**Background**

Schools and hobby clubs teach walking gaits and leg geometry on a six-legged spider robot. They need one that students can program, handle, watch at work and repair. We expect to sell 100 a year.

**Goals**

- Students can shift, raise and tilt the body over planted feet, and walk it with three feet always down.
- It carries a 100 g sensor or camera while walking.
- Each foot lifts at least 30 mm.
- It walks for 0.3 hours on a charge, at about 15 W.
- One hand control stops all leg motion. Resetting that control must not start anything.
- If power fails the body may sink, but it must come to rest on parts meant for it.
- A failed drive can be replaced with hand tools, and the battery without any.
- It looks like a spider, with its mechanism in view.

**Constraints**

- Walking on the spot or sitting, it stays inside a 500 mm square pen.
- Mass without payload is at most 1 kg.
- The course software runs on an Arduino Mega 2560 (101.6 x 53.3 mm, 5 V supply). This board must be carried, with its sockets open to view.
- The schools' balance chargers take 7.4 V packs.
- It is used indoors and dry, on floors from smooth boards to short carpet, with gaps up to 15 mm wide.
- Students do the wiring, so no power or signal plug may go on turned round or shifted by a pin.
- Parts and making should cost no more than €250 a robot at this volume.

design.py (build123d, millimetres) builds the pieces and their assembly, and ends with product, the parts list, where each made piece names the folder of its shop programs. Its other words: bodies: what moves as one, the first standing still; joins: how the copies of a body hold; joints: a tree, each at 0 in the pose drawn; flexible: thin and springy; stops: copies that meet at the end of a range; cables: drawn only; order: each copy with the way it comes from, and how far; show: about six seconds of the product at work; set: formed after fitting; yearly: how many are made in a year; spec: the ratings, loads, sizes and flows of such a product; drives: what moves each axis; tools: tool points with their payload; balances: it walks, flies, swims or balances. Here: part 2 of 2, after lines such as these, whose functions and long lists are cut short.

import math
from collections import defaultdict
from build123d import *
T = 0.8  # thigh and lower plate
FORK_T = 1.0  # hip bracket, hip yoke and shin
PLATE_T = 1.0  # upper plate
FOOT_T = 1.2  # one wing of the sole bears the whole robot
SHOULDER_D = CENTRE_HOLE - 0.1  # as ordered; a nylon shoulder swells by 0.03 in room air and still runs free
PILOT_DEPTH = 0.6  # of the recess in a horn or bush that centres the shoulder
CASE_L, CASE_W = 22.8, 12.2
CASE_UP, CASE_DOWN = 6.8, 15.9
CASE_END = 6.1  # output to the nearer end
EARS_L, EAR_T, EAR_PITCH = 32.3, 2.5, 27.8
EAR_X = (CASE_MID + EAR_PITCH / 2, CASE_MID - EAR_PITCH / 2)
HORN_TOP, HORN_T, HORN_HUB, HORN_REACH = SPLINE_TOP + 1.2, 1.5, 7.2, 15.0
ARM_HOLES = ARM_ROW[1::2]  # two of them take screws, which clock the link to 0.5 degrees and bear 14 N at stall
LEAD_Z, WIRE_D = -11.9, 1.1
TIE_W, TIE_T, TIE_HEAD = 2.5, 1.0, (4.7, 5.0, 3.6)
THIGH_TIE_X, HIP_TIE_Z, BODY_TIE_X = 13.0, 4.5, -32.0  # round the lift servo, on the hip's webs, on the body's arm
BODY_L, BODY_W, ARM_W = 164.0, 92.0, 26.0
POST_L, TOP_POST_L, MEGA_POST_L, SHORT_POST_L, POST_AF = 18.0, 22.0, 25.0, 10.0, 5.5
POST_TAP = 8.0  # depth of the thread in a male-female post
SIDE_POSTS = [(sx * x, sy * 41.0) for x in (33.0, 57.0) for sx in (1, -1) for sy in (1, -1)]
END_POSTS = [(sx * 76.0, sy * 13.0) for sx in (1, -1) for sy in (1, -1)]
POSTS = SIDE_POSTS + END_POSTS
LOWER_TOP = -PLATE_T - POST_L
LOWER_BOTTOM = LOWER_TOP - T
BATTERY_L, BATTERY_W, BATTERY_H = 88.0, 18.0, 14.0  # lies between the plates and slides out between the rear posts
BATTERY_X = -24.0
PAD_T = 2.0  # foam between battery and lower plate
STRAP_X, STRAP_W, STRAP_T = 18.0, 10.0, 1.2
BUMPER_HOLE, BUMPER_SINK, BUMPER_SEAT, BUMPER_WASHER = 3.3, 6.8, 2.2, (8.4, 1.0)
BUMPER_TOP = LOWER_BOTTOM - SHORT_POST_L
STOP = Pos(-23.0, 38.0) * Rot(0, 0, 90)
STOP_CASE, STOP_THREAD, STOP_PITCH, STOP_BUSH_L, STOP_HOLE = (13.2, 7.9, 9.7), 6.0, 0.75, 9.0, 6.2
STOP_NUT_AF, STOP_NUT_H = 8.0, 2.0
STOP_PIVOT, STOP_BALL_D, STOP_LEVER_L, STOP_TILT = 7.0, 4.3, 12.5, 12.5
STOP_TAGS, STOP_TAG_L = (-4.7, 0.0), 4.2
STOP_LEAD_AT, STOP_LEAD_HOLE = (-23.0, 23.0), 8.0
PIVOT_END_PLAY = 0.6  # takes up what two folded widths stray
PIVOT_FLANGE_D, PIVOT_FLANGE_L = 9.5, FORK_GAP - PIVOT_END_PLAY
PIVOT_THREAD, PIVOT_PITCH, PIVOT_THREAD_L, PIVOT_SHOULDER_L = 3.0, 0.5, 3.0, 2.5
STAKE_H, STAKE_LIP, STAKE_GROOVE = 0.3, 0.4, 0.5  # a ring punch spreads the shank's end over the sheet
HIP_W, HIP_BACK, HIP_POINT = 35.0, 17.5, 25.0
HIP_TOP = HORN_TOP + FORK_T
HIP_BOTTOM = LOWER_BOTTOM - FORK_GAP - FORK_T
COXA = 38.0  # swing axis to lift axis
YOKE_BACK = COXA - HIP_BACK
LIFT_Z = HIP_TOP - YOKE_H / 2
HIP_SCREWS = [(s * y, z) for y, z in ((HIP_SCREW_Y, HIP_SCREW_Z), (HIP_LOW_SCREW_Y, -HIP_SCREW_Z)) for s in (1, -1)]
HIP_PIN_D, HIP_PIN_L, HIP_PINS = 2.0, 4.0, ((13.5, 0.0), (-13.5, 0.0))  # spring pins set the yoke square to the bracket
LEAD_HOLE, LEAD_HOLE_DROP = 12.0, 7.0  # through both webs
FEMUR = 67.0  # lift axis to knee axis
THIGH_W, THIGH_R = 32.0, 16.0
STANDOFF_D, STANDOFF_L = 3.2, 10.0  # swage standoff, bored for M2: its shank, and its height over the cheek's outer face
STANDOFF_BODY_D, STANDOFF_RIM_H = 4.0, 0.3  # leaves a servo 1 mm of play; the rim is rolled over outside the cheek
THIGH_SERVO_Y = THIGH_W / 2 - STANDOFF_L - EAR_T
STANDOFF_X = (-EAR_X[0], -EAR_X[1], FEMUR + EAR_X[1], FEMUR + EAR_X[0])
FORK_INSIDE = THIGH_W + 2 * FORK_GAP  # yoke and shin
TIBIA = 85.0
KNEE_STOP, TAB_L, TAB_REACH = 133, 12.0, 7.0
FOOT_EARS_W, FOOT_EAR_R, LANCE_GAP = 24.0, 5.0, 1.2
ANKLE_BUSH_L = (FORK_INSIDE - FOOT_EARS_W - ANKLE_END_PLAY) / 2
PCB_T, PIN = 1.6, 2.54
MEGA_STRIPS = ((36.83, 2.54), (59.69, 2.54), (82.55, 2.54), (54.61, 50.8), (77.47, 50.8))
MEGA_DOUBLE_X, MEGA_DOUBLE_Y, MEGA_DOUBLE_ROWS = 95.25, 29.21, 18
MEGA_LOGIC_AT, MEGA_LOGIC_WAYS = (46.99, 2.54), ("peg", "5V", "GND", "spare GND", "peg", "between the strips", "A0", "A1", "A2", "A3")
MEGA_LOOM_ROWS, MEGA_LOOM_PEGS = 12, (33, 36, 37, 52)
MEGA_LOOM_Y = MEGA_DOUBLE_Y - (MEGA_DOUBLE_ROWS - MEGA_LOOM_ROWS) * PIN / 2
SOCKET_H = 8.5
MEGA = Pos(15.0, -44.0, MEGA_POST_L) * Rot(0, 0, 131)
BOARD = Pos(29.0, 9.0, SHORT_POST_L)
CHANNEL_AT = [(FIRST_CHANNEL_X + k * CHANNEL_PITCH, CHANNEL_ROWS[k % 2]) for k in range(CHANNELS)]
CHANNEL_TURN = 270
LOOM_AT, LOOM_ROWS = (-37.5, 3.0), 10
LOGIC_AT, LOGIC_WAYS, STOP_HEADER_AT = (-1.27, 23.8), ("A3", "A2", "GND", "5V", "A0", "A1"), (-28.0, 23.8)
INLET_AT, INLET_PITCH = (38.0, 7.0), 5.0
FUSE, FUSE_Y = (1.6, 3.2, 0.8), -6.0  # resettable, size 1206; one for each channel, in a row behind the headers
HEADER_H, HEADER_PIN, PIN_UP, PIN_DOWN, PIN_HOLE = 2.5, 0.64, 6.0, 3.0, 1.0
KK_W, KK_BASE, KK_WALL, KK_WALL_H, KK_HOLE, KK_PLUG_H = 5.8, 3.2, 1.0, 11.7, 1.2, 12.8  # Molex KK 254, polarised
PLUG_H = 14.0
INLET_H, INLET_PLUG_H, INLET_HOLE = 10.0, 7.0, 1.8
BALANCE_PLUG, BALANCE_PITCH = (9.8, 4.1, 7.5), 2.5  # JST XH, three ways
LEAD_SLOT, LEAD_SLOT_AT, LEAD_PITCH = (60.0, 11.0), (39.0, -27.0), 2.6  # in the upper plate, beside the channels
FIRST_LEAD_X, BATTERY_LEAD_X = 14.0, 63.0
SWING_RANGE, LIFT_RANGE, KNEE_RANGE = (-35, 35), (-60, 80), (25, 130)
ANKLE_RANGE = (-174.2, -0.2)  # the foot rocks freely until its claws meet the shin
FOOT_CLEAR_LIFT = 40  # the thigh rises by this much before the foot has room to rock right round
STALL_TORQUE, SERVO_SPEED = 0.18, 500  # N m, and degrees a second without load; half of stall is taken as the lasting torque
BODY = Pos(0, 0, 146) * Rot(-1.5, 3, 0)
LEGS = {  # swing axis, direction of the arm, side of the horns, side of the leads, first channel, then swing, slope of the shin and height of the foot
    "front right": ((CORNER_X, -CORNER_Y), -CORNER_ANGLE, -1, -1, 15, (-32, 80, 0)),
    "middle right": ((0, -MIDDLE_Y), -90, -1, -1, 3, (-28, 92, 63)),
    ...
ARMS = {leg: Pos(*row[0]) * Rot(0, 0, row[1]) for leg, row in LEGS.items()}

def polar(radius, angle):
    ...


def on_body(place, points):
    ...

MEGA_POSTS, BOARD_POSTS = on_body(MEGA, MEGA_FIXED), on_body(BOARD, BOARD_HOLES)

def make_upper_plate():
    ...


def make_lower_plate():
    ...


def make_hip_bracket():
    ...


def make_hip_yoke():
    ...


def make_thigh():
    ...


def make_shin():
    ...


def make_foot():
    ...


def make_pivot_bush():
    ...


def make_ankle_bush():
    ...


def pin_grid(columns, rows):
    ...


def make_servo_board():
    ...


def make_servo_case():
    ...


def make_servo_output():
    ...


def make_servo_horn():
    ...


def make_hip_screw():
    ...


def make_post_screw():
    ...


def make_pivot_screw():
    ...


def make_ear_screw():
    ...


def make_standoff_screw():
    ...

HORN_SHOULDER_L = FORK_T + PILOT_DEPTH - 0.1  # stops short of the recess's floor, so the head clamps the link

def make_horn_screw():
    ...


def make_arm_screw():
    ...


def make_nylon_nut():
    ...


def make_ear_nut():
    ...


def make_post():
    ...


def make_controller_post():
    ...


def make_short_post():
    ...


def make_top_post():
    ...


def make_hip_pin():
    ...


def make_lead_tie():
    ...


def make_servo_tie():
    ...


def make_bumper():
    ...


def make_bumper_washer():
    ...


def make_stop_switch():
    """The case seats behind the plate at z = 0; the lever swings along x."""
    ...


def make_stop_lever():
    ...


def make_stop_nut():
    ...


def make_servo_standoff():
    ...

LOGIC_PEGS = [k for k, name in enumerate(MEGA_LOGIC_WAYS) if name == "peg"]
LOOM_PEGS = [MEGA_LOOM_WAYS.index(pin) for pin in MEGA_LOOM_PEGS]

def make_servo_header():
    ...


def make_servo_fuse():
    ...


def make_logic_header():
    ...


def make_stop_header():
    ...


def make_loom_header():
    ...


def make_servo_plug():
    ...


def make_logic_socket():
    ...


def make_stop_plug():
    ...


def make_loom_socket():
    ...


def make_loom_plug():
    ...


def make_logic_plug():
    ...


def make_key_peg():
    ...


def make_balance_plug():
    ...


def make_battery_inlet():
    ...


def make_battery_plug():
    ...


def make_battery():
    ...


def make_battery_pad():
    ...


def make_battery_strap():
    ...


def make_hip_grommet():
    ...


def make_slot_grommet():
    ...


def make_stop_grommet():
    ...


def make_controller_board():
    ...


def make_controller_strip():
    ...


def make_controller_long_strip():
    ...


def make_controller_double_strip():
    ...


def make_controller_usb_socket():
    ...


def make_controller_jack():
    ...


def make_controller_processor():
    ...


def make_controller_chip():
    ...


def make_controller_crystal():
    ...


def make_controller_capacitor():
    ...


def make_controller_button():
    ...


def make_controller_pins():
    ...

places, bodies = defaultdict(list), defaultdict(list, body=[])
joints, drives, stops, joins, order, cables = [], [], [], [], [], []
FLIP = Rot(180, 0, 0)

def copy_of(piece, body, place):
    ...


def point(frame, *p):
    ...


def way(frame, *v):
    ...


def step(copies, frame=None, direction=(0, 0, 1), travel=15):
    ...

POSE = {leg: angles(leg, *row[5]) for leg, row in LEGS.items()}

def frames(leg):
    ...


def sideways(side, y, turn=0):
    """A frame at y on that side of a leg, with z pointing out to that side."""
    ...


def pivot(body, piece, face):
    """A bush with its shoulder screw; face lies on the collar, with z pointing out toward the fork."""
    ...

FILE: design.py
def servo_joint(name, on, moves, holder, case, ear_screw, fork, horn, depth, axis, limits, now):
    """A servo and a pivot bush in one link, and the horn in the fork of the other. depth: horn top to the fork's far cheek. ear_screw: its piece, its seat and its nut's seat."""
    outside = horn * Pos(0, 0, HORN_TOP + FORK_T)
    unit = [copy_of("Servo case", holder, case), copy_of("Servo output", fork, horn)]
    screw, head_z, nut_z = ear_screw
    kit = {
        "unit": unit,
        "ears": [copy_of(screw, holder, case * Pos(x, 0, head_z)) for x in EAR_X],
        "nuts": [copy_of("Ear nut", holder, case * Pos(x, 0, nut_z) * FLIP) for x in EAR_X],
        "horn": copy_of("Servo horn", fork, horn),
        "horn screw": copy_of("Horn screw", fork, outside),
        "arm screws": [copy_of("Arm screw", fork, outside * Pos(r, 0)) for r in ARM_HOLES],
    }
    kit["bush"], kit["pivot screw"] = pivot(holder, "Pivot bush", case * Pos(0, 0, HORN_TOP - depth + PIVOT_END_PLAY) * FLIP)
    joints.append({"name": name, "type": "hinge", "on": on, "moves": moves, "at": point(case, 0, 0, 0), "axis": axis, "range": [round(a - now, 1) for a in limits]})
    drives.append({"joint": name, "by": unit, "rated": STALL_TORQUE / 2, "peak": STALL_TORQUE, "speed": SERVO_SPEED, "brake": False})
    return kit


# All ear screws are driven from the horn's side, and their nuts slide in sideways, so that nothing crosses a servo's lead
ON_PLATE = ("Ear screw", EAR_T, -PLATE_T)
ON_STANDOFFS = ("Standoff screw", EAR_T + STANDOFF_L + STANDOFF_RIM_H, 0)
SERVO_LIFT_OUT = 2.2  # takes the spline out of the thigh's cheek

upper_plate = copy_of("Upper plate", "body", BODY)
lower_plate = copy_of("Lower plate", "body", BODY * Pos(0, 0, LOWER_BOTTOM))
swing_kits = {}
for leg, (_, _, side, _, _, _) in LEGS.items():
    hip, yoke, thigh, shin, foot = frames(leg)
    HIP, THIGH, SHIN, FOOT = (f"{leg} {link}" for link in ("hip", "thigh", "shin", "foot"))
    across = way(hip, 0, 1, 0)
    swing_kits[leg] = servo_joint(f"{leg} swing", "body", HIP, "body", BODY * ARMS[leg], ON_PLATE, HIP, hip * Rot(0, 0, 180),
                                  HIP_TOP - HIP_BOTTOM - 2 * FORK_T, way(BODY, 0, 0, 1), SWING_RANGE, POSE[leg][0])
    lift = servo_joint(f"{leg} lift", HIP, THIGH, THIGH, thigh * sideways(side, THIGH_SERVO_Y, 180), ON_STANDOFFS, HIP, yoke * sideways(side, THIGH_SERVO_Y),
                       FORK_INSIDE, across, LIFT_RANGE, POSE[leg][1])
    knee = servo_joint(f"{leg} knee", THIGH, SHIN, THIGH, thigh * Pos(FEMUR, 0) * sideways(side, THIGH_SERVO_Y), ON_STANDOFFS, SHIN, shin * sideways(side, THIGH_SERVO_Y, 180),
                       FORK_INSIDE, across, KNEE_RANGE, POSE[leg][2])
    joints.append({"name": f"{leg} ankle", "type": "hinge", "on": SHIN, "moves": FOOT, "at": point(foot, 0, 0, 0), "axis": across,
                   "range": [round(a - POSE[leg][3], 1) for a in ANKLE_RANGE], "holds_by": "load",
                   "after": {f"{leg} lift": -FOOT_CLEAR_LIFT}})

    bracket, fork = copy_of("Hip bracket", HIP, hip), copy_of("Hip yoke", HIP, yoke)
    web = [yoke * Pos(FORK_T - YOKE_BACK, y, z) * Rot(0, 90, 0) for y, z in HIP_SCREWS]
    pins = [copy_of("Hip pin", HIP, yoke * Pos(-YOKE_BACK, y, z) * Rot(0, 90, 0)) for y, z in HIP_PINS]
    joins += [[pin, held, "press"] for pin in pins for held in (bracket, fork)]
    order.append({"group": HIP, "steps": [
        step(bracket),
        step(pins, hip, (1, 0, 0)),
        step(fork, hip, (1, 0, 0)),
        step([copy_of("Hip screw", HIP, p) for p in web], hip, (1, 0, 0), 50),
        step([copy_of("Nylon nut", HIP, p * Pos(0, 0, -2 * FORK_T) * FLIP) for p in web], hip, (-1, 0, 0), 45),
        step(copy_of("Hip grommet", HIP, yoke * Pos(FORK_T - YOKE_BACK, 0, -LEAD_HOLE_DROP) * Rot(0, 90, 0)), hip, (1, 0, 0), 50)]})

    sole = copy_of("Foot", FOOT, foot)
    ankles = {s: pivot(FOOT, "Ankle bush", foot * sideways(s, FOOT_EARS_W / 2 + ANKLE_BUSH_L)) for s in (1, -1)}
    joins += [[ankle_bush, sole, "stake"] for ankle_bush, _ in ankles.values()]
    order.append({"group": FOOT, "steps": [step(sole), *[step(ankle_bush, foot, (0, s, 0), 20) for s, (ankle_bush, _) in ankles.items()]]})

    shin_channel = copy_of("Shin", SHIN, shin)
    stops += [{"joint": f"{leg} ankle", "at": end, "between": [sole, shin_channel]} for end in joints[-1]["range"]]
    channel = copy_of("Thigh", THIGH, thigh)
    stops.append({"joint": f"{leg} knee", "at": round(KNEE_STOP - POSE[leg][2], 1), "between": [shin_channel, channel]})
    standoffs = [copy_of("Servo standoff", THIGH, thigh * Pos(x, 0) * sideways(side, THIGH_W / 2) * FLIP) for x in STANDOFF_X]
    ties = [copy_of("Servo tie", THIGH, thigh * Pos(THIGH_TIE_X, side * (THIGH_SERVO_Y + (CASE_UP - CASE_DOWN) / 2), -CASE_W / 2 - WIRE_D)),
            copy_of("Lead tie", HIP, hip * Pos(HIP_BACK - FORK_T, 0, LIFT_Z + HIP_TIE_Z) * Rot(0, 90, 0))]
    joins += [[staked, channel, "stake"] for staked in (*standoffs, lift["bush"], knee["bush"])]
    joins += [[ties[0], lift["unit"][0], "tie"], [ties[1], bracket, "tie"], [swing_kits[leg]["bush"], lower_plate, "stake"]]
    way_in = [[SERVO_LIFT_OUT * c for c in way(thigh, 0, -side, 0)], [25 * c for c in way(thigh, 0, 0, -1)]]
    order.append({"group": f"{leg} leg", "steps": [
        step(channel),
        {"put": standoffs, "path": way_in},
        step([lift["bush"], knee["bush"]], thigh, (0, -side, 0)),
        {"put": lift["unit"], "path": way_in},
        {"put": knee["unit"], "path": way_in},
        step(lift["nuts"] + knee["nuts"], thigh, (0, 0, -1), 25),
        step(lift["ears"] + knee["ears"], thigh, (0, side, 0), 25),
        {"put": ties[:1], "in_place": "tied"},
        step([lift["horn"], knee["horn"]], thigh, (0, side, 0)),
        step("@" + HIP, hip, (-1, 0, 0), 50),
        step(shin_channel, shin, (1, 0, 0), 70),
        step([lift["pivot screw"], knee["pivot screw"]], thigh, (0, -side, 0)),
        step([lift["horn screw"], knee["horn screw"]], thigh, (0, side, 0)),
        step(lift["arm screws"] + knee["arm screws"], thigh, (0, side, 0)),
        {"put": ties[1:], "in_place": "tied"},
        step("@" + FOOT, foot, (0, 0, -1), 25),
        *[step(screw, foot, (0, s, 0)) for s, (_, screw) in ankles.items()]]})


def on_plate(piece, spots, z, flip=False):
    return [copy_of(piece, "body", BODY * Pos(x, y, z) * (FLIP if flip else Location())) for x, y in spots]


# The servo board with its headers
board_top, plug_seat, box_seat = BODY * BOARD * Pos(0, 0, PCB_T), Pos(0, 0, KK_BASE), Pos(0, 0, HEADER_H)
servo_board = copy_of("Servo board", "body", BODY * BOARD)
channel_places = [board_top * Pos(*at) * Rot(0, 0, CHANNEL_TURN) for at in CHANNEL_AT]
loom_place, logic_place, stop_place, inlet_place = (board_top * Pos(*at) for at in (LOOM_AT, LOGIC_AT, STOP_HEADER_AT, INLET_AT))
headers = [*[copy_of("Servo header", "body", p) for p in channel_places], copy_of("Loom header", "body", loom_place),
           copy_of("Logic header", "body", logic_place), copy_of("Stop header", "body", stop_place), copy_of("Battery inlet", "body", inlet_place)]
plugs = [*[copy_of("Servo plug", "body", p * plug_seat) for p in channel_places], copy_of("Loom socket", "body", loom_place * box_seat),
         copy_of("Logic socket", "body", logic_place * plug_seat), copy_of("Stop plug", "body", stop_place * plug_seat),
         copy_of("Battery plug", "body", inlet_place * Pos(0, 0, INLET_H))]
fuses = [copy_of("Servo fuse", "body", board_top * Pos(x, FUSE_Y)) for x, _ in CHANNEL_AT]
joins += [[soldered, servo_board, "solder"] for soldered in headers + fuses]
joins += [[p, h, "press"] for p, h in zip(plugs, headers)]  # plugs hold by their spring contacts and pull off by hand
order.append({"group": "servo board", "steps": [step(servo_board), step(fuses, BODY), step(headers, BODY)]})

# The stop switch, drawn at "run"; it is flicked outward to stop
stop_seat = BODY * STOP * Pos(0, 0, -PLATE_T)
stop_switch = [copy_of("Stop switch", "body", stop_seat), copy_of("Stop lever", "stop lever", stop_seat * Pos(0, 0, STOP_PIVOT) * Rot(0, -STOP_TILT, 0))]
along_lever = way(places["Stop lever"][0], 0, 0, 1)
joints.append({"name": "stop switch", "type": "hinge", "on": "body", "moves": "stop lever", "at": point(stop_seat, 0, 0, STOP_PIVOT), "axis": way(stop_seat, 0, 1, 0),
               "range": [0, 2 * STOP_TILT], "holds_by": stop_switch})

# The controller, one bought unit
mega_top = BODY * MEGA * Pos(0, 0, PCB_T)
MEGA_PARTS = {
    "Controller strip": MEGA_STRIPS, "Controller long strip": [(30.23, 50.8)], "Controller double strip": [(MEGA_DOUBLE_X, MEGA_DOUBLE_Y)],
    "Controller USB socket": [(1.7, 38.1)], "Controller jack": [(4.3, 7.8)], "Controller processor": [(51, 28)], "Controller chip": [(20, 35), (8, 18)],
    "Controller crystal": [(19, 24)], "Controller capacitor": [(18.5, 10), (25.5, 10)], "Controller button": [(74, 28)], "Controller pins": [(64.9, 27.9), (18.5, 44.5)],
}
controller = [copy_of("Controller board", "body", BODY * MEGA)] + [copy_of(piece, "body", mega_top * Pos(*at)) for piece, spots in MEGA_PARTS.items() for at in spots]
mega_loom, mega_logic = (mega_top * Pos(*at, SOCKET_H) for at in ((MEGA_DOUBLE_X, MEGA_LOOM_Y), MEGA_LOGIC_AT))
loom_ways, logic_ways = pin_grid(2, MEGA_LOOM_ROWS), pin_grid(len(MEGA_LOGIC_WAYS), 1)
pegs, mega_plugs = [], []
for piece, place, ways, blank, strip in (("Loom plug", mega_loom, loom_ways, LOOM_PEGS, "Controller double strip-1"),
                                         ("Logic plug", mega_logic, logic_ways, LOGIC_PEGS, "Controller strip-1")):
    pegs += [copy_of("Key peg", "body", place * Pos(*ways[k])) for k in blank]
    mega_plugs.append(copy_of(piece, "body", place))
    joins += [[pushed, strip, "press"] for pushed in (*pegs[-len(blank):], mega_plugs[-1])]  # spring contacts again

battery_place = BODY * Pos(BATTERY_X, 0, LOWER_TOP + PAD_T)
pad = copy_of("Battery pad", "body", battery_place * Pos(0, 0, -PAD_T))
battery = copy_of("Battery", "body", battery_place)
balance_place = BODY * Pos(BODY_L / 2, 0, LOWER_TOP + BALANCE_PLUG[1] / 2) * Rot(90, -90, 0)  # lies between the front posts, where a charger's lead reaches it
balance_plug = copy_of("Balance plug", "body", balance_place)
straps = [copy_of("Battery strap", "body", battery_place * Pos(x, 0)) for x in (-STRAP_X, STRAP_X)]
bumpers = zip(on_plate("Bumper", END_POSTS, BUMPER_TOP), on_plate("Bumper washer", END_POSTS, BUMPER_TOP))
body_ties = [copy_of("Lead tie", "body", BODY * arm * Pos(BODY_TIE_X, 0, LOWER_BOTTOM)) for arm in ARMS.values()]
joins += [[s, held, "tie"] for s in straps for held in (battery, lower_plate)]
joins += [[tie, lower_plate, "tie"] for tie in body_ties]
joins.append([pad, lower_plate, "glue"])  # self-adhesive

below = (0, 0, -1)
order += [
    {"group": "lower deck", "steps": [step(lower_plate), step([kit["bush"] for kit in swing_kits.values()], BODY, below), step(pad, BODY)]},
    step(upper_plate),
    step(on_plate("Slot grommet", [LEAD_SLOT_AT], 0) + on_plate("Stop grommet", [STOP_LEAD_AT], 0), BODY),
    {"put": stop_switch, "path": [[-STOP_BUSH_L * c for c in way(BODY, 0, 0, 1)], [-15 * c for c in along_lever]]},
    {"put": [copy_of("Stop nut", "body", BODY * STOP)], "path": [[STOP_BUSH_L * c for c in way(BODY, 0, 0, 1)], [15 * c for c in along_lever]]},
    *[step(kit["unit"], BODY, travel=25) for kit in swing_kits.values()],
    *[step(kit["nuts"], BODY * ARMS[leg], (0, 1, 0), 20) for leg, kit in swing_kits.items()],
    step([s for kit in swing_kits.values() for s in kit["ears"]], BODY, travel=20),
    step(on_plate("Controller post", MEGA_POSTS, 0) + on_plate("Short post", BOARD_POSTS, 0), BODY),
    step(on_plate("Post screw", MEGA_POSTS, -PLATE_T, flip=True) + on_plate("Nylon nut", BOARD_POSTS, -PLATE_T, flip=True), BODY, below, 25),
    step(on_plate("Top post", POSTS, 0), BODY, travel=30),
    step(on_plate("Post", POSTS, LOWER_TOP), BODY, below, 25),
    step("@lower deck", BODY, below),
    step(on_plate("Post screw", SIDE_POSTS, LOWER_BOTTOM, flip=True) + on_plate("Short post", END_POSTS, LOWER_BOTTOM, flip=True), BODY, below),
    *[step(list(bumper), BODY, below) for bumper in bumpers],
    step(on_plate("Post screw", END_POSTS, BUMPER_TOP - BUMPER_SEAT, flip=True), BODY, below),
    step([kit["horn"] for kit in swing_kits.values()], BODY),
]
for leg, kit in swing_kits.items():
    order += [step(f"@{leg} leg", frames(leg)[0], (1, 0, 0), 50), step(kit["pivot screw"], BODY, below), step(kit["horn screw"], BODY), step(kit["arm screws"], BODY)]
order += [
    {"put": body_ties, "in_place": "tied"},
    step("@servo board", BODY, travel=25),
    step(on_plate("Post screw", BOARD_POSTS, SHORT_POST_L + PCB_T), BODY, travel=20),
    step(controller, BODY),
    step(on_plate("Post screw", MEGA_POSTS, MEGA_POST_L + PCB_T), BODY, travel=20),
    step(pegs, BODY),
    step(plugs[:-1], BODY, travel=20),
    *[step(p, BODY) for p in mega_plugs],
    step(battery, BODY, (-1, 0, 0), 110),
    step(balance_plug, BODY, (1, 0, 0)),
    {"put": straps, "in_place": "wound"},
    step(plugs[-1], BODY, travel=20),
]

# ---------------------------------------------------------------- wiring
# Rails:
#   battery  7.4 V, 10 A fuse: pack, XT30 plug, then the main switch's transistor, which cuts off the whole board, and a shunt
#   logic    5 V, 0.25 A: 0.5 A fuse, blocking diode, low-drop regulator (good down to 5.8 V at the pack), logic lead, 5V and GND of the controller
#   right, left and front servo rails  5 V, 5 A each: one TPS565208 for each pair of legs (6 x 0.7 A stalled), then a resettable fuse for each servo
# A latch on the servo board enables the servo rails. Only a rising edge of A2 sets it; the stop switch, a broken wire or A2 low clears it at once.
# So flicking the switch back starts nothing. A3 reads the line behind the switch: on a stop the controller ends its pulses and drops A2.
# A start is a separate act, the controller's reset button or a command over USB: the rails come up without pulses, then one leg after the other takes up the sitting pose.
# A0 reads a third of the pack's voltage: at 6.8 V the robot sits down and shuts the rails off. A1 reads 0.25 V for each ampere: on a stall it shuts them off.
# Sitting, the knees lie on their stops and the feet stay under the hips; rising from there on six feet asks 0.08 N m at most, with the payload.
# The pack's own protection board, with the thermistor on it, is the last resort. The pack is charged through its XT30 and balance plugs.
# Each servo holds its own motor bridge and potentiometer. One three-core lead (ground, 5 V, pulse) joins it to its channel of the servo board:
#   swing, lift, knee = channels 1-3 rear right, 4-6 middle right, 7-9 rear left, 10-12 middle left, 13-15 front left, 16-18 front right
# The servos are ordered with 600 mm leads, which are cut to length and crimped; each lead is drawn as its three cores
# The 20-way loom brings two grounds and the pulses of controller pins 32, 34, 35, 38 to 51 and 53 to the servo board.
# There each pulse passes 1 kilohm, so a servo without power takes under 5 mA from its pin.
# Nothing slides in a grommet: a leg's leads are tied on the thigh, in the hip and on the body, with a loop at each joint between two ties.
LEAD_COLOURS = ("black plastic", "#c0281e plastic", "white plastic")
LIFT_LOOP_Z = 21.0  # the loop arches over the lift servo: 60 mm from tie to tie, of which the steepest thigh takes 50
LIFT_LOOP_SWAY = 0.125  # it lies over sideways by so much for each degree that the thigh rises
SWING_LOOP_Y = 17.0  # the loop beside the swing servo
WAYS_IN = {  # from the tie on the arm toward the slot, round the battery: x, y and heading
    "front right": [(57, -13, 150), (50, -14, 230)], "middle right": [(3, -33, 50)], "rear right": [(-45, -22, 0)],
    "rear left": [(-45, 22, 0), (15, 20, -10), (29, 0, -90)], "middle left": [(18, 28, -35), (37, 0, -90)], "front left": [(47, 5, -100)],
}


def wire(d, finish, stations):
    cables.append({"d": d, "finish": finish, "through": [[body, point(frame, *at), way(frame, *along)] for body, frame, at, along in stations]})


def flat_lead(stations):
    """Three cores side by side; each station also gives the step from one core to the next."""
    for k, finish in zip((-1, 0, 1), LEAD_COLOURS):
        wire(WIRE_D, finish, [(body, frame, tuple(Vector(at) + k * Vector(beside)), along) for body, frame, at, along, beside in stations])


def to_channel(leg, layer):
    """Through the tie on the body's arm, between the plates, up through the slot, over in a loop and down into the channel's plug."""
    arm, channel, w = BODY * ARMS[leg], LEGS[leg][4] + layer, WIRE_D
    x, y = on_body(BOARD, CHANNEL_AT)[channel]
    slot = Vector(FIRST_LEAD_X + channel * LEAD_PITCH, LEAD_SLOT_AT[1])
    tied, depth = LOWER_TOP + (layer + 0.5) * w, LOWER_TOP + 6 + 2 * layer
    heading = (slot - Vector(WAYS_IN[leg][-1][:2])).normalized()
    top, rise = SHORT_POST_L + PCB_T + KK_BASE + KK_PLUG_H, 6 + 3 * (channel % 2)
    return [*[("body", arm, (BODY_TIE_X + dx, 0, tied), (-1, 0, 0), (0, -w, 0)) for dx in (TIE_W, -TIE_W)],
            *[("body", BODY, (px, py, depth), (*polar(1, a), 0), (*polar(w, a + 90), 0)) for px, py, a in WAYS_IN[leg]],
            ("body", BODY, slot - heading * 5 + Vector(0, 0, depth + 2), heading + Vector(0, 0, 0.6), Vector(-heading.Y, heading.X) * w),
            ("body", BODY, slot + Vector(0, 0, -2), (0, 0, 1), (0, w, 0)),
            ("body", BODY, slot + Vector(0, -1, top - 6), (0, 0, 1), (0, w, 0)),
            ("body", BODY, ((x + slot.X) / 2, (y + slot.Y - 1) / 2, top + rise), (x - slot.X, y - slot.Y, 0), (0, 0, -w)),
            ("body", BODY, (x, y, top - 1.5), (0, 0, -1), (0, PIN, 0))]


for leg, (_, _, side, lead_side, _, _) in LEGS.items():
    hip, yoke, thigh, _, _ = frames(leg)
    HIP, THIGH, arm = f"{leg} hip", f"{leg} thigh", BODY * ARMS[leg]
    swing, lift = POSE[leg][:2]
    y, w, mouth, on_case = side * (THIGH_SERVO_Y + LEAD_Z), WIRE_D, CASE_END - 1, (CASE_W + WIRE_D) / 2
    flat, upright = (0, w, 0), (0, 0, w)

    def over_joints(layer, y):
        """From the tie round the lift servo, by the lift's loop to the tie in the hip, through the grommet and by the swing's loop to the body."""
        s, wall = lead_side, FORK_T - YOKE_BACK + (layer + 0.5) * w
        sway = side * LIFT_LOOP_SWAY * (LIFT_RANGE[1] - lift)
        return [*[(THIGH, thigh, (THIGH_TIE_X + dx, y, on_case), (-1, 0, 0), flat) for dx in (TIE_W, -TIE_W)],
                (THIGH, thigh, (1, y, on_case + 3), (-1, 0, 0.5), flat),
                (HIP, yoke, (-9, y / 3 + sway, LIFT_LOOP_Z + layer * w), (-1, 0.2 * side, 0), flat),
                *[(HIP, yoke, (wall, 0, HIP_TIE_Z + dz), (0, 0, -1), flat) for dz in (TIE_W, -TIE_W / 2)],
                (HIP, yoke, (wall + 2.6, 0, -3), (0, 0, -1), flat),
                (HIP, yoke, (-YOKE_BACK, s * layer, -LEAD_HOLE_DROP - 1.5 * layer), (-1, 0, 0), flat),
                ("body", arm * Rot(0, 0, swing / 2 + s * 40), (12 + 1.5 * layer, 0, -8 - layer), (-0.3, s, 0), upright),
                ("body", arm, (-5, s * (SWING_LOOP_Y + s * swing / 8 + 1.2 * layer), -10), (-1, 0, -0.1), upright),
                ("body", arm, (-21, s * (9.5 + 1.2 * layer), -13), (-1, -0.9 * s, -0.2), upright)]

    flat_lead([("body", arm, (mouth, 0, LEAD_Z), (1, 0, 0), flat),
               ("body", arm, (11.5, -lead_side * 5.5, LEAD_Z), (0, -lead_side, 0), upright),
               ("body", arm, (3, -lead_side * 10.5, LEAD_Z), (-1, 0, 0), upright),
               ("body", arm, (-19, -lead_side * 8.5, LEAD_Z - 3), (-1, 0.5 * lead_side, -0.2), upright),
               *to_channel(leg, 0)])
    flat_lead([(THIGH, thigh, (-mouth, y, 0), (-1, 0, 0), upright),  # once round the case and twice under the tie, so its root never moves
               (THIGH, thigh, (-10.4, y, -5), (0, 0, -1), flat),
               (THIGH, thigh, (-5.5, y, -9.3), (1, 0, 0), flat),
               *[(THIGH, thigh, (THIGH_TIE_X + dx, y, -on_case), (1, 0, 0), flat) for dx in (-TIE_W, 2 * TIE_W)],
               (THIGH, thigh, (THIGH_TIE_X + 2 * TIE_W + on_case, y, 0), (0, 0, 1), flat),
               *over_joints(0, y), *to_channel(leg, 1)])
    flat_lead([(THIGH, thigh, (FEMUR + mouth, y, 0), (1, 0, 0), (0, 0, -w)),
               (THIGH, thigh, (FEMUR + 10.4, y, -5.4), (0, 0, -1), flat),
               (THIGH, thigh, (FEMUR + 5.8, y, -10), (-1, 0, 0), flat),
               (THIGH, thigh, (FEMUR - 16, y, -9), (-1, 0, 0.15), flat),
               (THIGH, thigh, (FEMUR / 2, 0.7 * y, 3), (-1, 0, 0.7), flat),
               *over_joints(1, y + side * 3.5 * w), *to_channel(leg, 2)])


def jumper(d, finish, start, end, rise):
    """An arch between two upright plugs."""
    a, b = start.position, end.position
    crown = (a + b) / 2 + Vector(way(BODY, 0, 0, 1)) * rise
    wire(d, finish, [("body", start, (0, 0, 0), (0, 0, 1)), ("body", Pos(crown), (0, 0, 0), b - a), ("body", end, (0, 0, 0), (0, 0, -1))])


in_plug, in_keyed_plug = Pos(0, 0, PLUG_H - 1.5), plug_seat * Pos(0, 0, KK_PLUG_H - 1.5)
wired_ways = [at for k, at in enumerate(loom_ways) if k not in LOOM_PEGS]
for k, (x, y) in enumerate(pin_grid(2, LOOM_ROWS)):
    jumper(WIRE_D, LEAD_COLOURS[0 if k < 2 else 2 if k % 3 == 1 else 1], mega_loom * in_plug * Pos(*wired_ways[k]), loom_place * box_seat * in_plug * Pos(x, -y), 20)
logic_way = {name: mega_logic * in_plug * Pos(*at) for name, at in zip(MEGA_LOGIC_WAYS, logic_ways)}
for name, at in zip(LOGIC_WAYS, pin_grid(len(LOGIC_WAYS), 1)):
    jumper(WIRE_D, LEAD_COLOURS[name == "5V"], logic_way[name], logic_place * in_keyed_plug * Pos(*at), 14)
for s, tag, at in zip((1, -1), STOP_TAGS, pin_grid(2, 1)):
    x, y = STOP_LEAD_AT[0] + s * WIRE_D, STOP_LEAD_AT[1]
    wire(WIRE_D, LEAD_COLOURS[0], [("body", stop_seat, (tag, -s * 0.8, 1 - STOP_CASE[2] - STOP_TAG_L), (-1, -s * 0.8, 0)),
                                   ("body", BODY, (x + s, y + 5, -14), (0, -1, 0.2)),
                                   ("body", BODY, (x, y, -4), (0, 0, 1)),
                                   ("body", BODY, (x, y, 8), (0, 0, 1)),
                                   ("body", BODY, (-10, y + 7 - s, 31), (1, 0.3, 0.3)),
                                   ("body", stop_place * in_keyed_plug, (*at, 0), (0, 0, -1))])
for s, finish in zip((-1, 1), LEAD_COLOURS):  # the pack's lead stays inside the body, and passes the plate in the slot's grommet
    x, y = BATTERY_LEAD_X + s * 1.2, LEAD_SLOT_AT[1]
    wire(2, finish, [("body", inlet_place, (0, s * INLET_PITCH / 2, INLET_H + INLET_PLUG_H - 1.5), (0, 0, 1)),
                     ("body", BODY, (x + 2, -5, 38), (0, -1, 0)),
                     ("body", BODY, (x, y, 20), (0, 0, -1)),
                     ("body", BODY, (x, y, 0), (0, 0, -1)),
                     ("body", BODY, (x - 5, y + 12, -7), (-0.6, 1, 0)),
                     ("body", battery_place, (BATTERY_L / 2, s * 1.2 - 4, BATTERY_H - 3), (-1, 0, 0))])
for k, finish in zip((-1, 0, 1), LEAD_COLOURS):
    wire(WIRE_D, finish, [("body", battery_place, (BATTERY_L / 2, 4 + k * WIRE_D, BATTERY_H / 2), (1, 0, 0)),
                          ("body", balance_place, (-k * BALANCE_PITCH, 0, BALANCE_PLUG[2] - 1.5), (0, 0, -1))])

# ---------------------------------------------------------------- the tripod gait
# The gait is laid out in the body's own frame, so the robot walks level and its soles land flat. It stands tall, with each foot half way
# between lift and knee in plan, so that the two servos share the lever. The rest of the ranges is for legs that are off the floor.
CORNER_OUT, MIDDLE_OUT, STANCE_DROP = 63, 57, 140  # from the swing axis to the ankle in the middle of a stroke
STROKE, STEP_HEIGHT = 30, 35
GAIT = {  # tripod, and the foot's distance from its swing axis
    "front right": (0, CORNER_OUT), "middle right": (1, MIDDLE_OUT), "rear right": (0, CORNER_OUT),
    "rear left": (1, CORNER_OUT), "middle left": (0, MIDDLE_OUT), "front left": (1, CORNER_OUT),
}
STRIDE = ((-0.5, 0), (0, STEP_HEIGHT), (0.5, 0), (0, 0))  # lift off, swing through, land, push


def foot_at(leg, ahead, height):
    """Swing, lift, knee and ankle for a foot on its track; all tracks are straight and parallel, so no foot drags."""
    ankle = (ARMS[leg].inverse() * Pos(ahead * STROKE, 0) * ARMS[leg] * Pos(GAIT[leg][1], 0, height - STANCE_DROP)).position
    out, down = math.hypot(ankle.X, ankle.Y) - COXA, LIFT_Z - ankle.Z
    far, line = math.hypot(out, down), math.atan2(down, out)
    lift = line - math.acos((far**2 + FEMUR**2 - TIBIA**2) / (2 * far * FEMUR))
    slope = line + math.acos((far**2 + TIBIA**2 - FEMUR**2) / (2 * far * TIBIA))
    return [math.degrees(a) for a in (math.atan2(ankle.Y, ankle.X), lift, slope - lift, -slope)]


def move_to(targets, seconds):
    return {"seconds": seconds, "move": {f"{leg} {axis}": round(a - now, 1) for leg, target in targets.items()
                                         for axis, a, now in zip(("swing", "lift", "knee", "ankle"), target, POSE[leg])}}


def beat(count):
    return {leg: foot_at(leg, *STRIDE[(count + 2 * tripod) % 4]) for leg, (tripod, _) in GAIT.items()}


show = [move_to(beat(3), 0.8), *[move_to(beat(count), 0.55) for count in range(8)], move_to(POSE, 0.8)]

if __name__ == "__main__":
    def copies(piece, shape):
        return [place * shape for place in places[piece]]

    assembly = Compound(children=[
        *copies("Upper plate", make_upper_plate()),  # Upper plate
        *copies("Lower plate", make_lower_plate()),  # Lower plate
        *copies("Hip bracket", make_hip_bracket()),  # Hip bracket
        *copies("Hip yoke", make_hip_yoke()),  # Hip yoke
        *copies("Thigh", make_thigh()),  # Thigh
        *copies("Shin", make_shin()),  # Shin
        *copies("Foot", make_foot()),  # Foot
        *copies("Pivot bush", make_pivot_bush()),  # Pivot bush
        *copies("Ankle bush", make_ankle_bush()),  # Ankle bush
        *copies("Servo board", make_servo_board()),  # Servo board
        *copies("Servo case", make_servo_case()),  # Servo case
        *copies("Servo output", make_servo_output()),  # Servo output
        *copies("Servo horn", make_servo_horn()),  # Servo horn
        *copies("Servo standoff", make_servo_standoff()),  # Servo standoff
        *copies("Ear screw", make_ear_screw()),  # Ear screw
        *copies("Standoff screw", make_standoff_screw()),  # Standoff screw
        *copies("Horn screw", make_horn_screw()),  # Horn screw
        *copies("Arm screw", make_arm_screw()),  # Arm screw
        *copies("Ear nut", make_ear_nut()),  # Ear nut
        *copies("Hip screw", make_hip_screw()),  # Hip screw
        *copies("Post screw", make_post_screw()),  # Post screw
        *copies("Pivot screw", make_pivot_screw()),  # Pivot screw
        *copies("Hip pin", make_hip_pin()),  # Hip pin
        *copies("Lead tie", make_lead_tie()),  # Lead tie
        *copies("Servo tie", make_servo_tie()),  # Servo tie
        *copies("Bumper", make_bumper()),  # Bumper

        *copies("Bumper washer", make_bumper_washer()),  # Bumper washer
        *copies("Stop switch", make_stop_switch()),  # Stop switch
        *copies("Stop lever", make_stop_lever()),  # Stop lever
        *copies("Stop nut", make_stop_nut()),  # Stop nut
        *copies("Stop grommet", make_stop_grommet()),  # Stop grommet
        *copies("Stop header", make_stop_header()),  # Stop header
        *copies("Stop plug", make_stop_plug()),  # Stop plug
        *copies("Key peg", make_key_peg()),  # Key peg
        *copies("Balance plug", make_balance_plug()),  # Balance plug
        *copies("Controller post", make_controller_post()),  # Controller post
        *copies("Nylon nut", make_nylon_nut()),  # Nylon nut
        *copies("Post", make_post()),  # Post
        *copies("Top post", make_top_post()),  # Top post
        *copies("Short post", make_short_post()),  # Short post
        *copies("Servo header", make_servo_header()),  # Servo header
        *copies("Servo fuse", make_servo_fuse()),  # Servo fuse
        *copies("Loom header", make_loom_header()),  # Loom header
        *copies("Logic header", make_logic_header()),  # Logic header
        *copies("Battery inlet", make_battery_inlet()),  # Battery inlet
        *copies("Servo plug", make_servo_plug()),  # Servo plug
        *copies("Loom socket", make_loom_socket()),  # Loom socket
        *copies("Loom plug", make_loom_plug()),  # Loom plug
        *copies("Logic socket", make_logic_socket()),  # Logic socket
        *copies("Logic plug", make_logic_plug()),  # Logic plug
        *copies("Battery plug", make_battery_plug()),  # Battery plug
        *copies("Battery", make_battery()),  # Battery
        *copies("Battery pad", make_battery_pad()),  # Battery pad
        *copies("Hip grommet", make_hip_grommet()),  # Hip grommet
        *copies("Slot grommet", make_slot_grommet()),  # Slot grommet
        *copies("Battery strap", make_battery_strap()),  # Battery strap
        *copies("Controller board", make_controller_board()),  # Controller board
        *copies("Controller strip", make_controller_strip()),  # Controller strip
        *copies("Controller long strip", make_controller_long_strip()),  # Controller long strip
        *copies("Controller double strip", make_controller_double_strip()),  # Controller double strip
        *copies("Controller USB socket", make_controller_usb_socket()),  # Controller USB socket
        *copies("Controller jack", make_controller_jack()),  # Controller jack
        *copies("Controller processor", make_controller_processor()),  # Controller processor
        *copies("Controller chip", make_controller_chip()),  # Controller chip
        *copies("Controller crystal", make_controller_crystal()),  # Controller crystal
        *copies("Controller capacitor", make_controller_capacitor()),  # Controller capacitor
        *copies("Controller button", make_controller_button()),  # Controller button
        *copies("Controller pins", make_controller_pins()),  # Controller pins
    ])


def thread(male, d, pitch, start, end):
    return {"male": male, "d": d, "pitch": pitch, "from": list(start), "to": list(end)}


def bought(name, material, finish, grams, *threads):
    return {"bought": name, "material": material, "finish": finish, "grams": grams, **({"threads": list(threads)} if threads else {})}


def sheet(folder):
    return {"folder": folder, "material": "aluminium 5052-H32", "finish": "polished aluminium"}


def bore(d, pitch, top, bottom=0):
    return thread(False, d, pitch, (0, 0, top), (0, 0, bottom))


def staked_bush(folder, collar_l, sheet):
    return {"folder": folder, "material": "aluminium 6061-T4", "finish": "aluminium", "set": True,
            "threads": [bore(PIVOT_THREAD, PIVOT_PITCH, collar_l + sheet + STAKE_H, PILOT_DEPTH)]}


# With its leads and 0.1 kg on board the robot weighs 0.97 kg; in the tripod gait that weight asks 0.067 N m at most of a lift or knee servo, 37% of stall
SERVO = "hobby servo micro 9 g, 5 V 0.7 A, plastic gears 300:1, potentiometer, 0.18 N m"
CONTROLLER = "Arduino Mega 2560 controller, 5 V"
TOGGLE = "miniature toggle switch, keyed M6 bush for a loose nut, on-off, 3 A"
BUMPER = "rubber foot 12 x 6, screw hole M3, 3 kg"
BLACK, WHITE = "black plastic", "white plastic"

product = {
    "name": "Six-legged hexapod spider robot",
    "yearly": 100,
    "pieces": {
        "Upper plate": sheet("upper_plate"),
        "Lower plate": sheet("lower_plate"),
        "Hip bracket": sheet("hip_bracket"),
        "Hip yoke": sheet("hip_yoke"),
        "Thigh": sheet("thigh"),
        "Shin": sheet("shin"),
        "Foot": sheet("foot"),
        "Pivot bush": staked_bush("pivot_bush", PIVOT_FLANGE_L, T),
        "Ankle bush": staked_bush("ankle_bush", ANKLE_BUSH_L, FOOT_T),
        "Servo board": {"folder": "servo_board", "material": "FR4", "finish": BLACK},
        "Servo case": bought(SERVO, "PC", "#14289a plastic", 8.3),
        "Servo output": bought(SERVO, "acetal (POM)", WHITE, 0.3),
        "Servo horn": bought("single-arm horn for a 21-tooth micro spline", "PA6", WHITE, 0.3),
        "Servo standoff": {**bought("swage standoff 4 x 2.2 for 0.8 mm sheet, plain bore, aluminium", "aluminium", "aluminium", 0.24), "set": True},
        "Ear screw": {"bought": "ISO7045 M2x6"},  # with a nylon locking patch; liquid thread lock would crack the cases
        "Standoff screw": {"bought": "ISO7045 M2x16"},  # likewise
        "Ear nut": bought("square nut DIN 562 M2", "zinc steel", "zinc steel", 0.12, bore(2, 0.4, 1.2)),
        "Horn screw": bought(f"thread-forming shoulder screw 2 x 6.5, shoulder {SHOULDER_D:g} x {HORN_SHOULDER_L:g}, cross recess", "zinc steel", "zinc steel", 0.42,
                             thread(True, 2, -0.6, (0, 0, -HORN_SHOULDER_L), (0, 0, -6.5))),
        "Arm screw": bought("thread-forming pan-head screw 1.6 x 2.5, cross recess", "zinc steel", "zinc steel", 0.08, thread(True, 1.6, -0.5, (0, 0, 0), (0, 0, -2.5))),
        "Hip screw": {"bought": "ISO7045 M3x5", "material": "PA6", "finish": WHITE, "grams": 0.09},
        "Post screw": {"bought": "ISO7045 M3x8", "material": "PA6", "finish": WHITE, "grams": 0.12},
        "Pivot screw": bought(f"nylon shoulder screw, shoulder {SHOULDER_D:g} (+0/-0.04) x {PIVOT_SHOULDER_L:g}, M3 x 3, cross recess, set with a thread lock for plastics", "PA6", WHITE, 0.11,
                              thread(True, PIVOT_THREAD, PIVOT_PITCH, (0, 0, -PIVOT_SHOULDER_L), (0, 0, -PIVOT_SHOULDER_L - PIVOT_THREAD_L))),
        "Hip pin": {**bought("slotted spring pin ISO 8752 2 x 4", "spring steel", "oiled spring steel", 0.06), "flexible": True},
        "Nylon nut": {"bought": "ISO4032 M3", "material": "PA6", "finish": WHITE, "grams": 0.05},
        "Post": bought("hexagon standoff M3 x 18, female-female, nylon", "PA6", WHITE, 0.4, bore(3, 0.5, POST_L)),
        "Controller post": bought("hexagon standoff M3 x 25, female-female, nylon", "PA6", WHITE, 0.55, bore(3, 0.5, MEGA_POST_L)),
        "Top post": bought("male-female hexagon standoff M3 x 22 + 8, nylon", "PA6", WHITE, 0.65,
                           thread(True, 3, 0.5, (0, 0, 0), (0, 0, -8)), bore(3, 0.5, TOP_POST_L, TOP_POST_L - POST_TAP)),
        "Short post": bought("male-female hexagon standoff M3 x 10 + 6, nylon", "PA6", WHITE, 0.28,
                             thread(True, 3, 0.5, (0, 0, 0), (0, 0, -6)), bore(3, 0.5, SHORT_POST_L, SHORT_POST_L - POST_TAP)),
        "Lead tie": {**bought("cable tie 2.5 x 100, nylon, 80 N, cut off", "PA6", WHITE, 0.12), "flexible": True},
        "Servo tie": {**bought("cable tie 2.5 x 160, nylon, 80 N, cut off", "PA6", WHITE, 0.3), "flexible": True},
        "Bumper": bought(BUMPER, "rubber", "black rubber", 0.54),
        "Bumper washer": bought(BUMPER, "zinc steel", "zinc steel", 0.37),
        "Stop switch": bought(TOGGLE, "brass", "nickel", 3.0, thread(True, STOP_THREAD, STOP_PITCH, (0, 0, 0.5), (0, 0, STOP_BUSH_L))),
        "Stop lever": bought(TOGGLE, "brass", "chrome", 0.9),
        "Stop nut": bought("panel nut M6 x 0.75, 8 across flats", "brass", "nickel", 0.45, bore(STOP_THREAD, STOP_PITCH, STOP_NUT_H)),
        "Servo header": bought("polarised friction-lock header KK 254, 1 x 3, 3 A", "brass", BLACK, 0.3),
        "Servo fuse": bought("resettable fuse 1206, holds 0.75 A, trips at 1.5 A, 6 V", "epoxy", BLACK, 0.02),
        "Loom header": bought("keyed box header 2 x 10, 2.54 mm, 3 A", "brass", BLACK, 2.2),
        "Logic header": bought("polarised friction-lock header KK 254, 1 x 6, 3 A", "brass", BLACK, 0.6),
        "Stop header": bought("polarised friction-lock header KK 254, 1 x 2, 3 A", "brass", BLACK, 0.2),
        "Battery inlet": bought("XT30 upright board connector, male, 15 A", "brass", "#d8b020 plastic", 1.0),
        "Servo plug": bought("keyed three-way lead plug KK 254, 3 A", "PA6", BLACK, 0.4),
        "Loom socket": bought("keyed crimp plug 2 x 10, female, 2.54 mm", "PA6", BLACK, 2.2),
        "Loom plug": bought("crimp plug 2 x 12, male, 2.54 mm, four ways blank", "PA6", BLACK, 2.8),
        "Logic socket": bought("keyed six-way lead plug KK 254, 3 A", "PA6", BLACK, 0.8),
        "Logic plug": bought("crimp plug 1 x 10, male, 2.54 mm, two ways blank", "PA6", BLACK, 1.1),
        "Stop plug": bought("keyed two-way lead plug KK 254, 3 A", "PA6", BLACK, 0.3),
        "Key peg": bought("polarising peg for 2.54 mm sockets", "PA6", WHITE, 0.01),
        "Balance plug": bought("balance plug JST XH, three ways", "PA6", WHITE, 0.3),
        "Battery plug": bought("XT30 cable plug, female, 15 A", "PA6", "#d8b020 plastic", 0.9),
        "Battery": bought("lithium polymer battery pack 2S, 7.4 V 0.85 Ah, 20 A, with balance lead, and protection board with its thermistor", "lithium polymer", "dark grey plastic", 48),
        "Battery pad": bought("self-adhesive foam pad 90 x 18 x 2", "foam", "black rubber", 0.5),
        "Hip grommet": bought("rubber grommet for a 12 mm hole in a 2 mm wall", "rubber", "black rubber", 0.3),
        "Slot grommet": bought("rubber grommet strip for 1 mm sheet", "rubber", "black rubber", 0.9),
        "Stop grommet": bought("rubber grommet for an 8 mm hole in 1 mm sheet", "rubber", "black rubber", 0.15),
        "Battery strap": bought("hook-and-loop strap 10 x 120", "fabric", "black fabric", 0.7),
        "Controller board": bought(CONTROLLER, "FR4", "#12405e plastic", 21.5),
        "Controller strip": bought(CONTROLLER, "PA6", BLACK, 0.7),
        "Controller long strip": bought(CONTROLLER, "PA6", BLACK, 0.9),
        "Controller double strip": bought(CONTROLLER, "PA6", BLACK, 3.2),
        "Controller USB socket": bought(CONTROLLER, "steel", "nickel", 3.5),
        "Controller jack": bought(CONTROLLER, "PA6", BLACK, 1.5),
        "Controller processor": bought(CONTROLLER, "epoxy", BLACK, 0.6),
        "Controller chip": bought(CONTROLLER, "epoxy", BLACK, 0.1),
        "Controller crystal": bought(CONTROLLER, "steel", "nickel", 0.5),
        "Controller capacitor": bought(CONTROLLER, "aluminium", "aluminium", 0.3),
        "Controller button": bought(CONTROLLER, "steel", "nickel", 0.2),
        "Controller pins": bought(CONTROLLER, "PA6", BLACK, 0.3),
    },
    "bodies": dict(bodies),
    "joins": joins,
    "joints": joints,
    "stops": stops,
    "drives": drives,
    "balances": True,
    "tools": [{"on": upper_plate, "at": point(BODY, 0, 0, 0), "payload_kg": 0.1}],
    "cables": cables,
    "order": order,
    "show": show,
    "spec": {"grams": 750, "volts": 7.4, "watts": 15, "run_hours": 0.3},
}
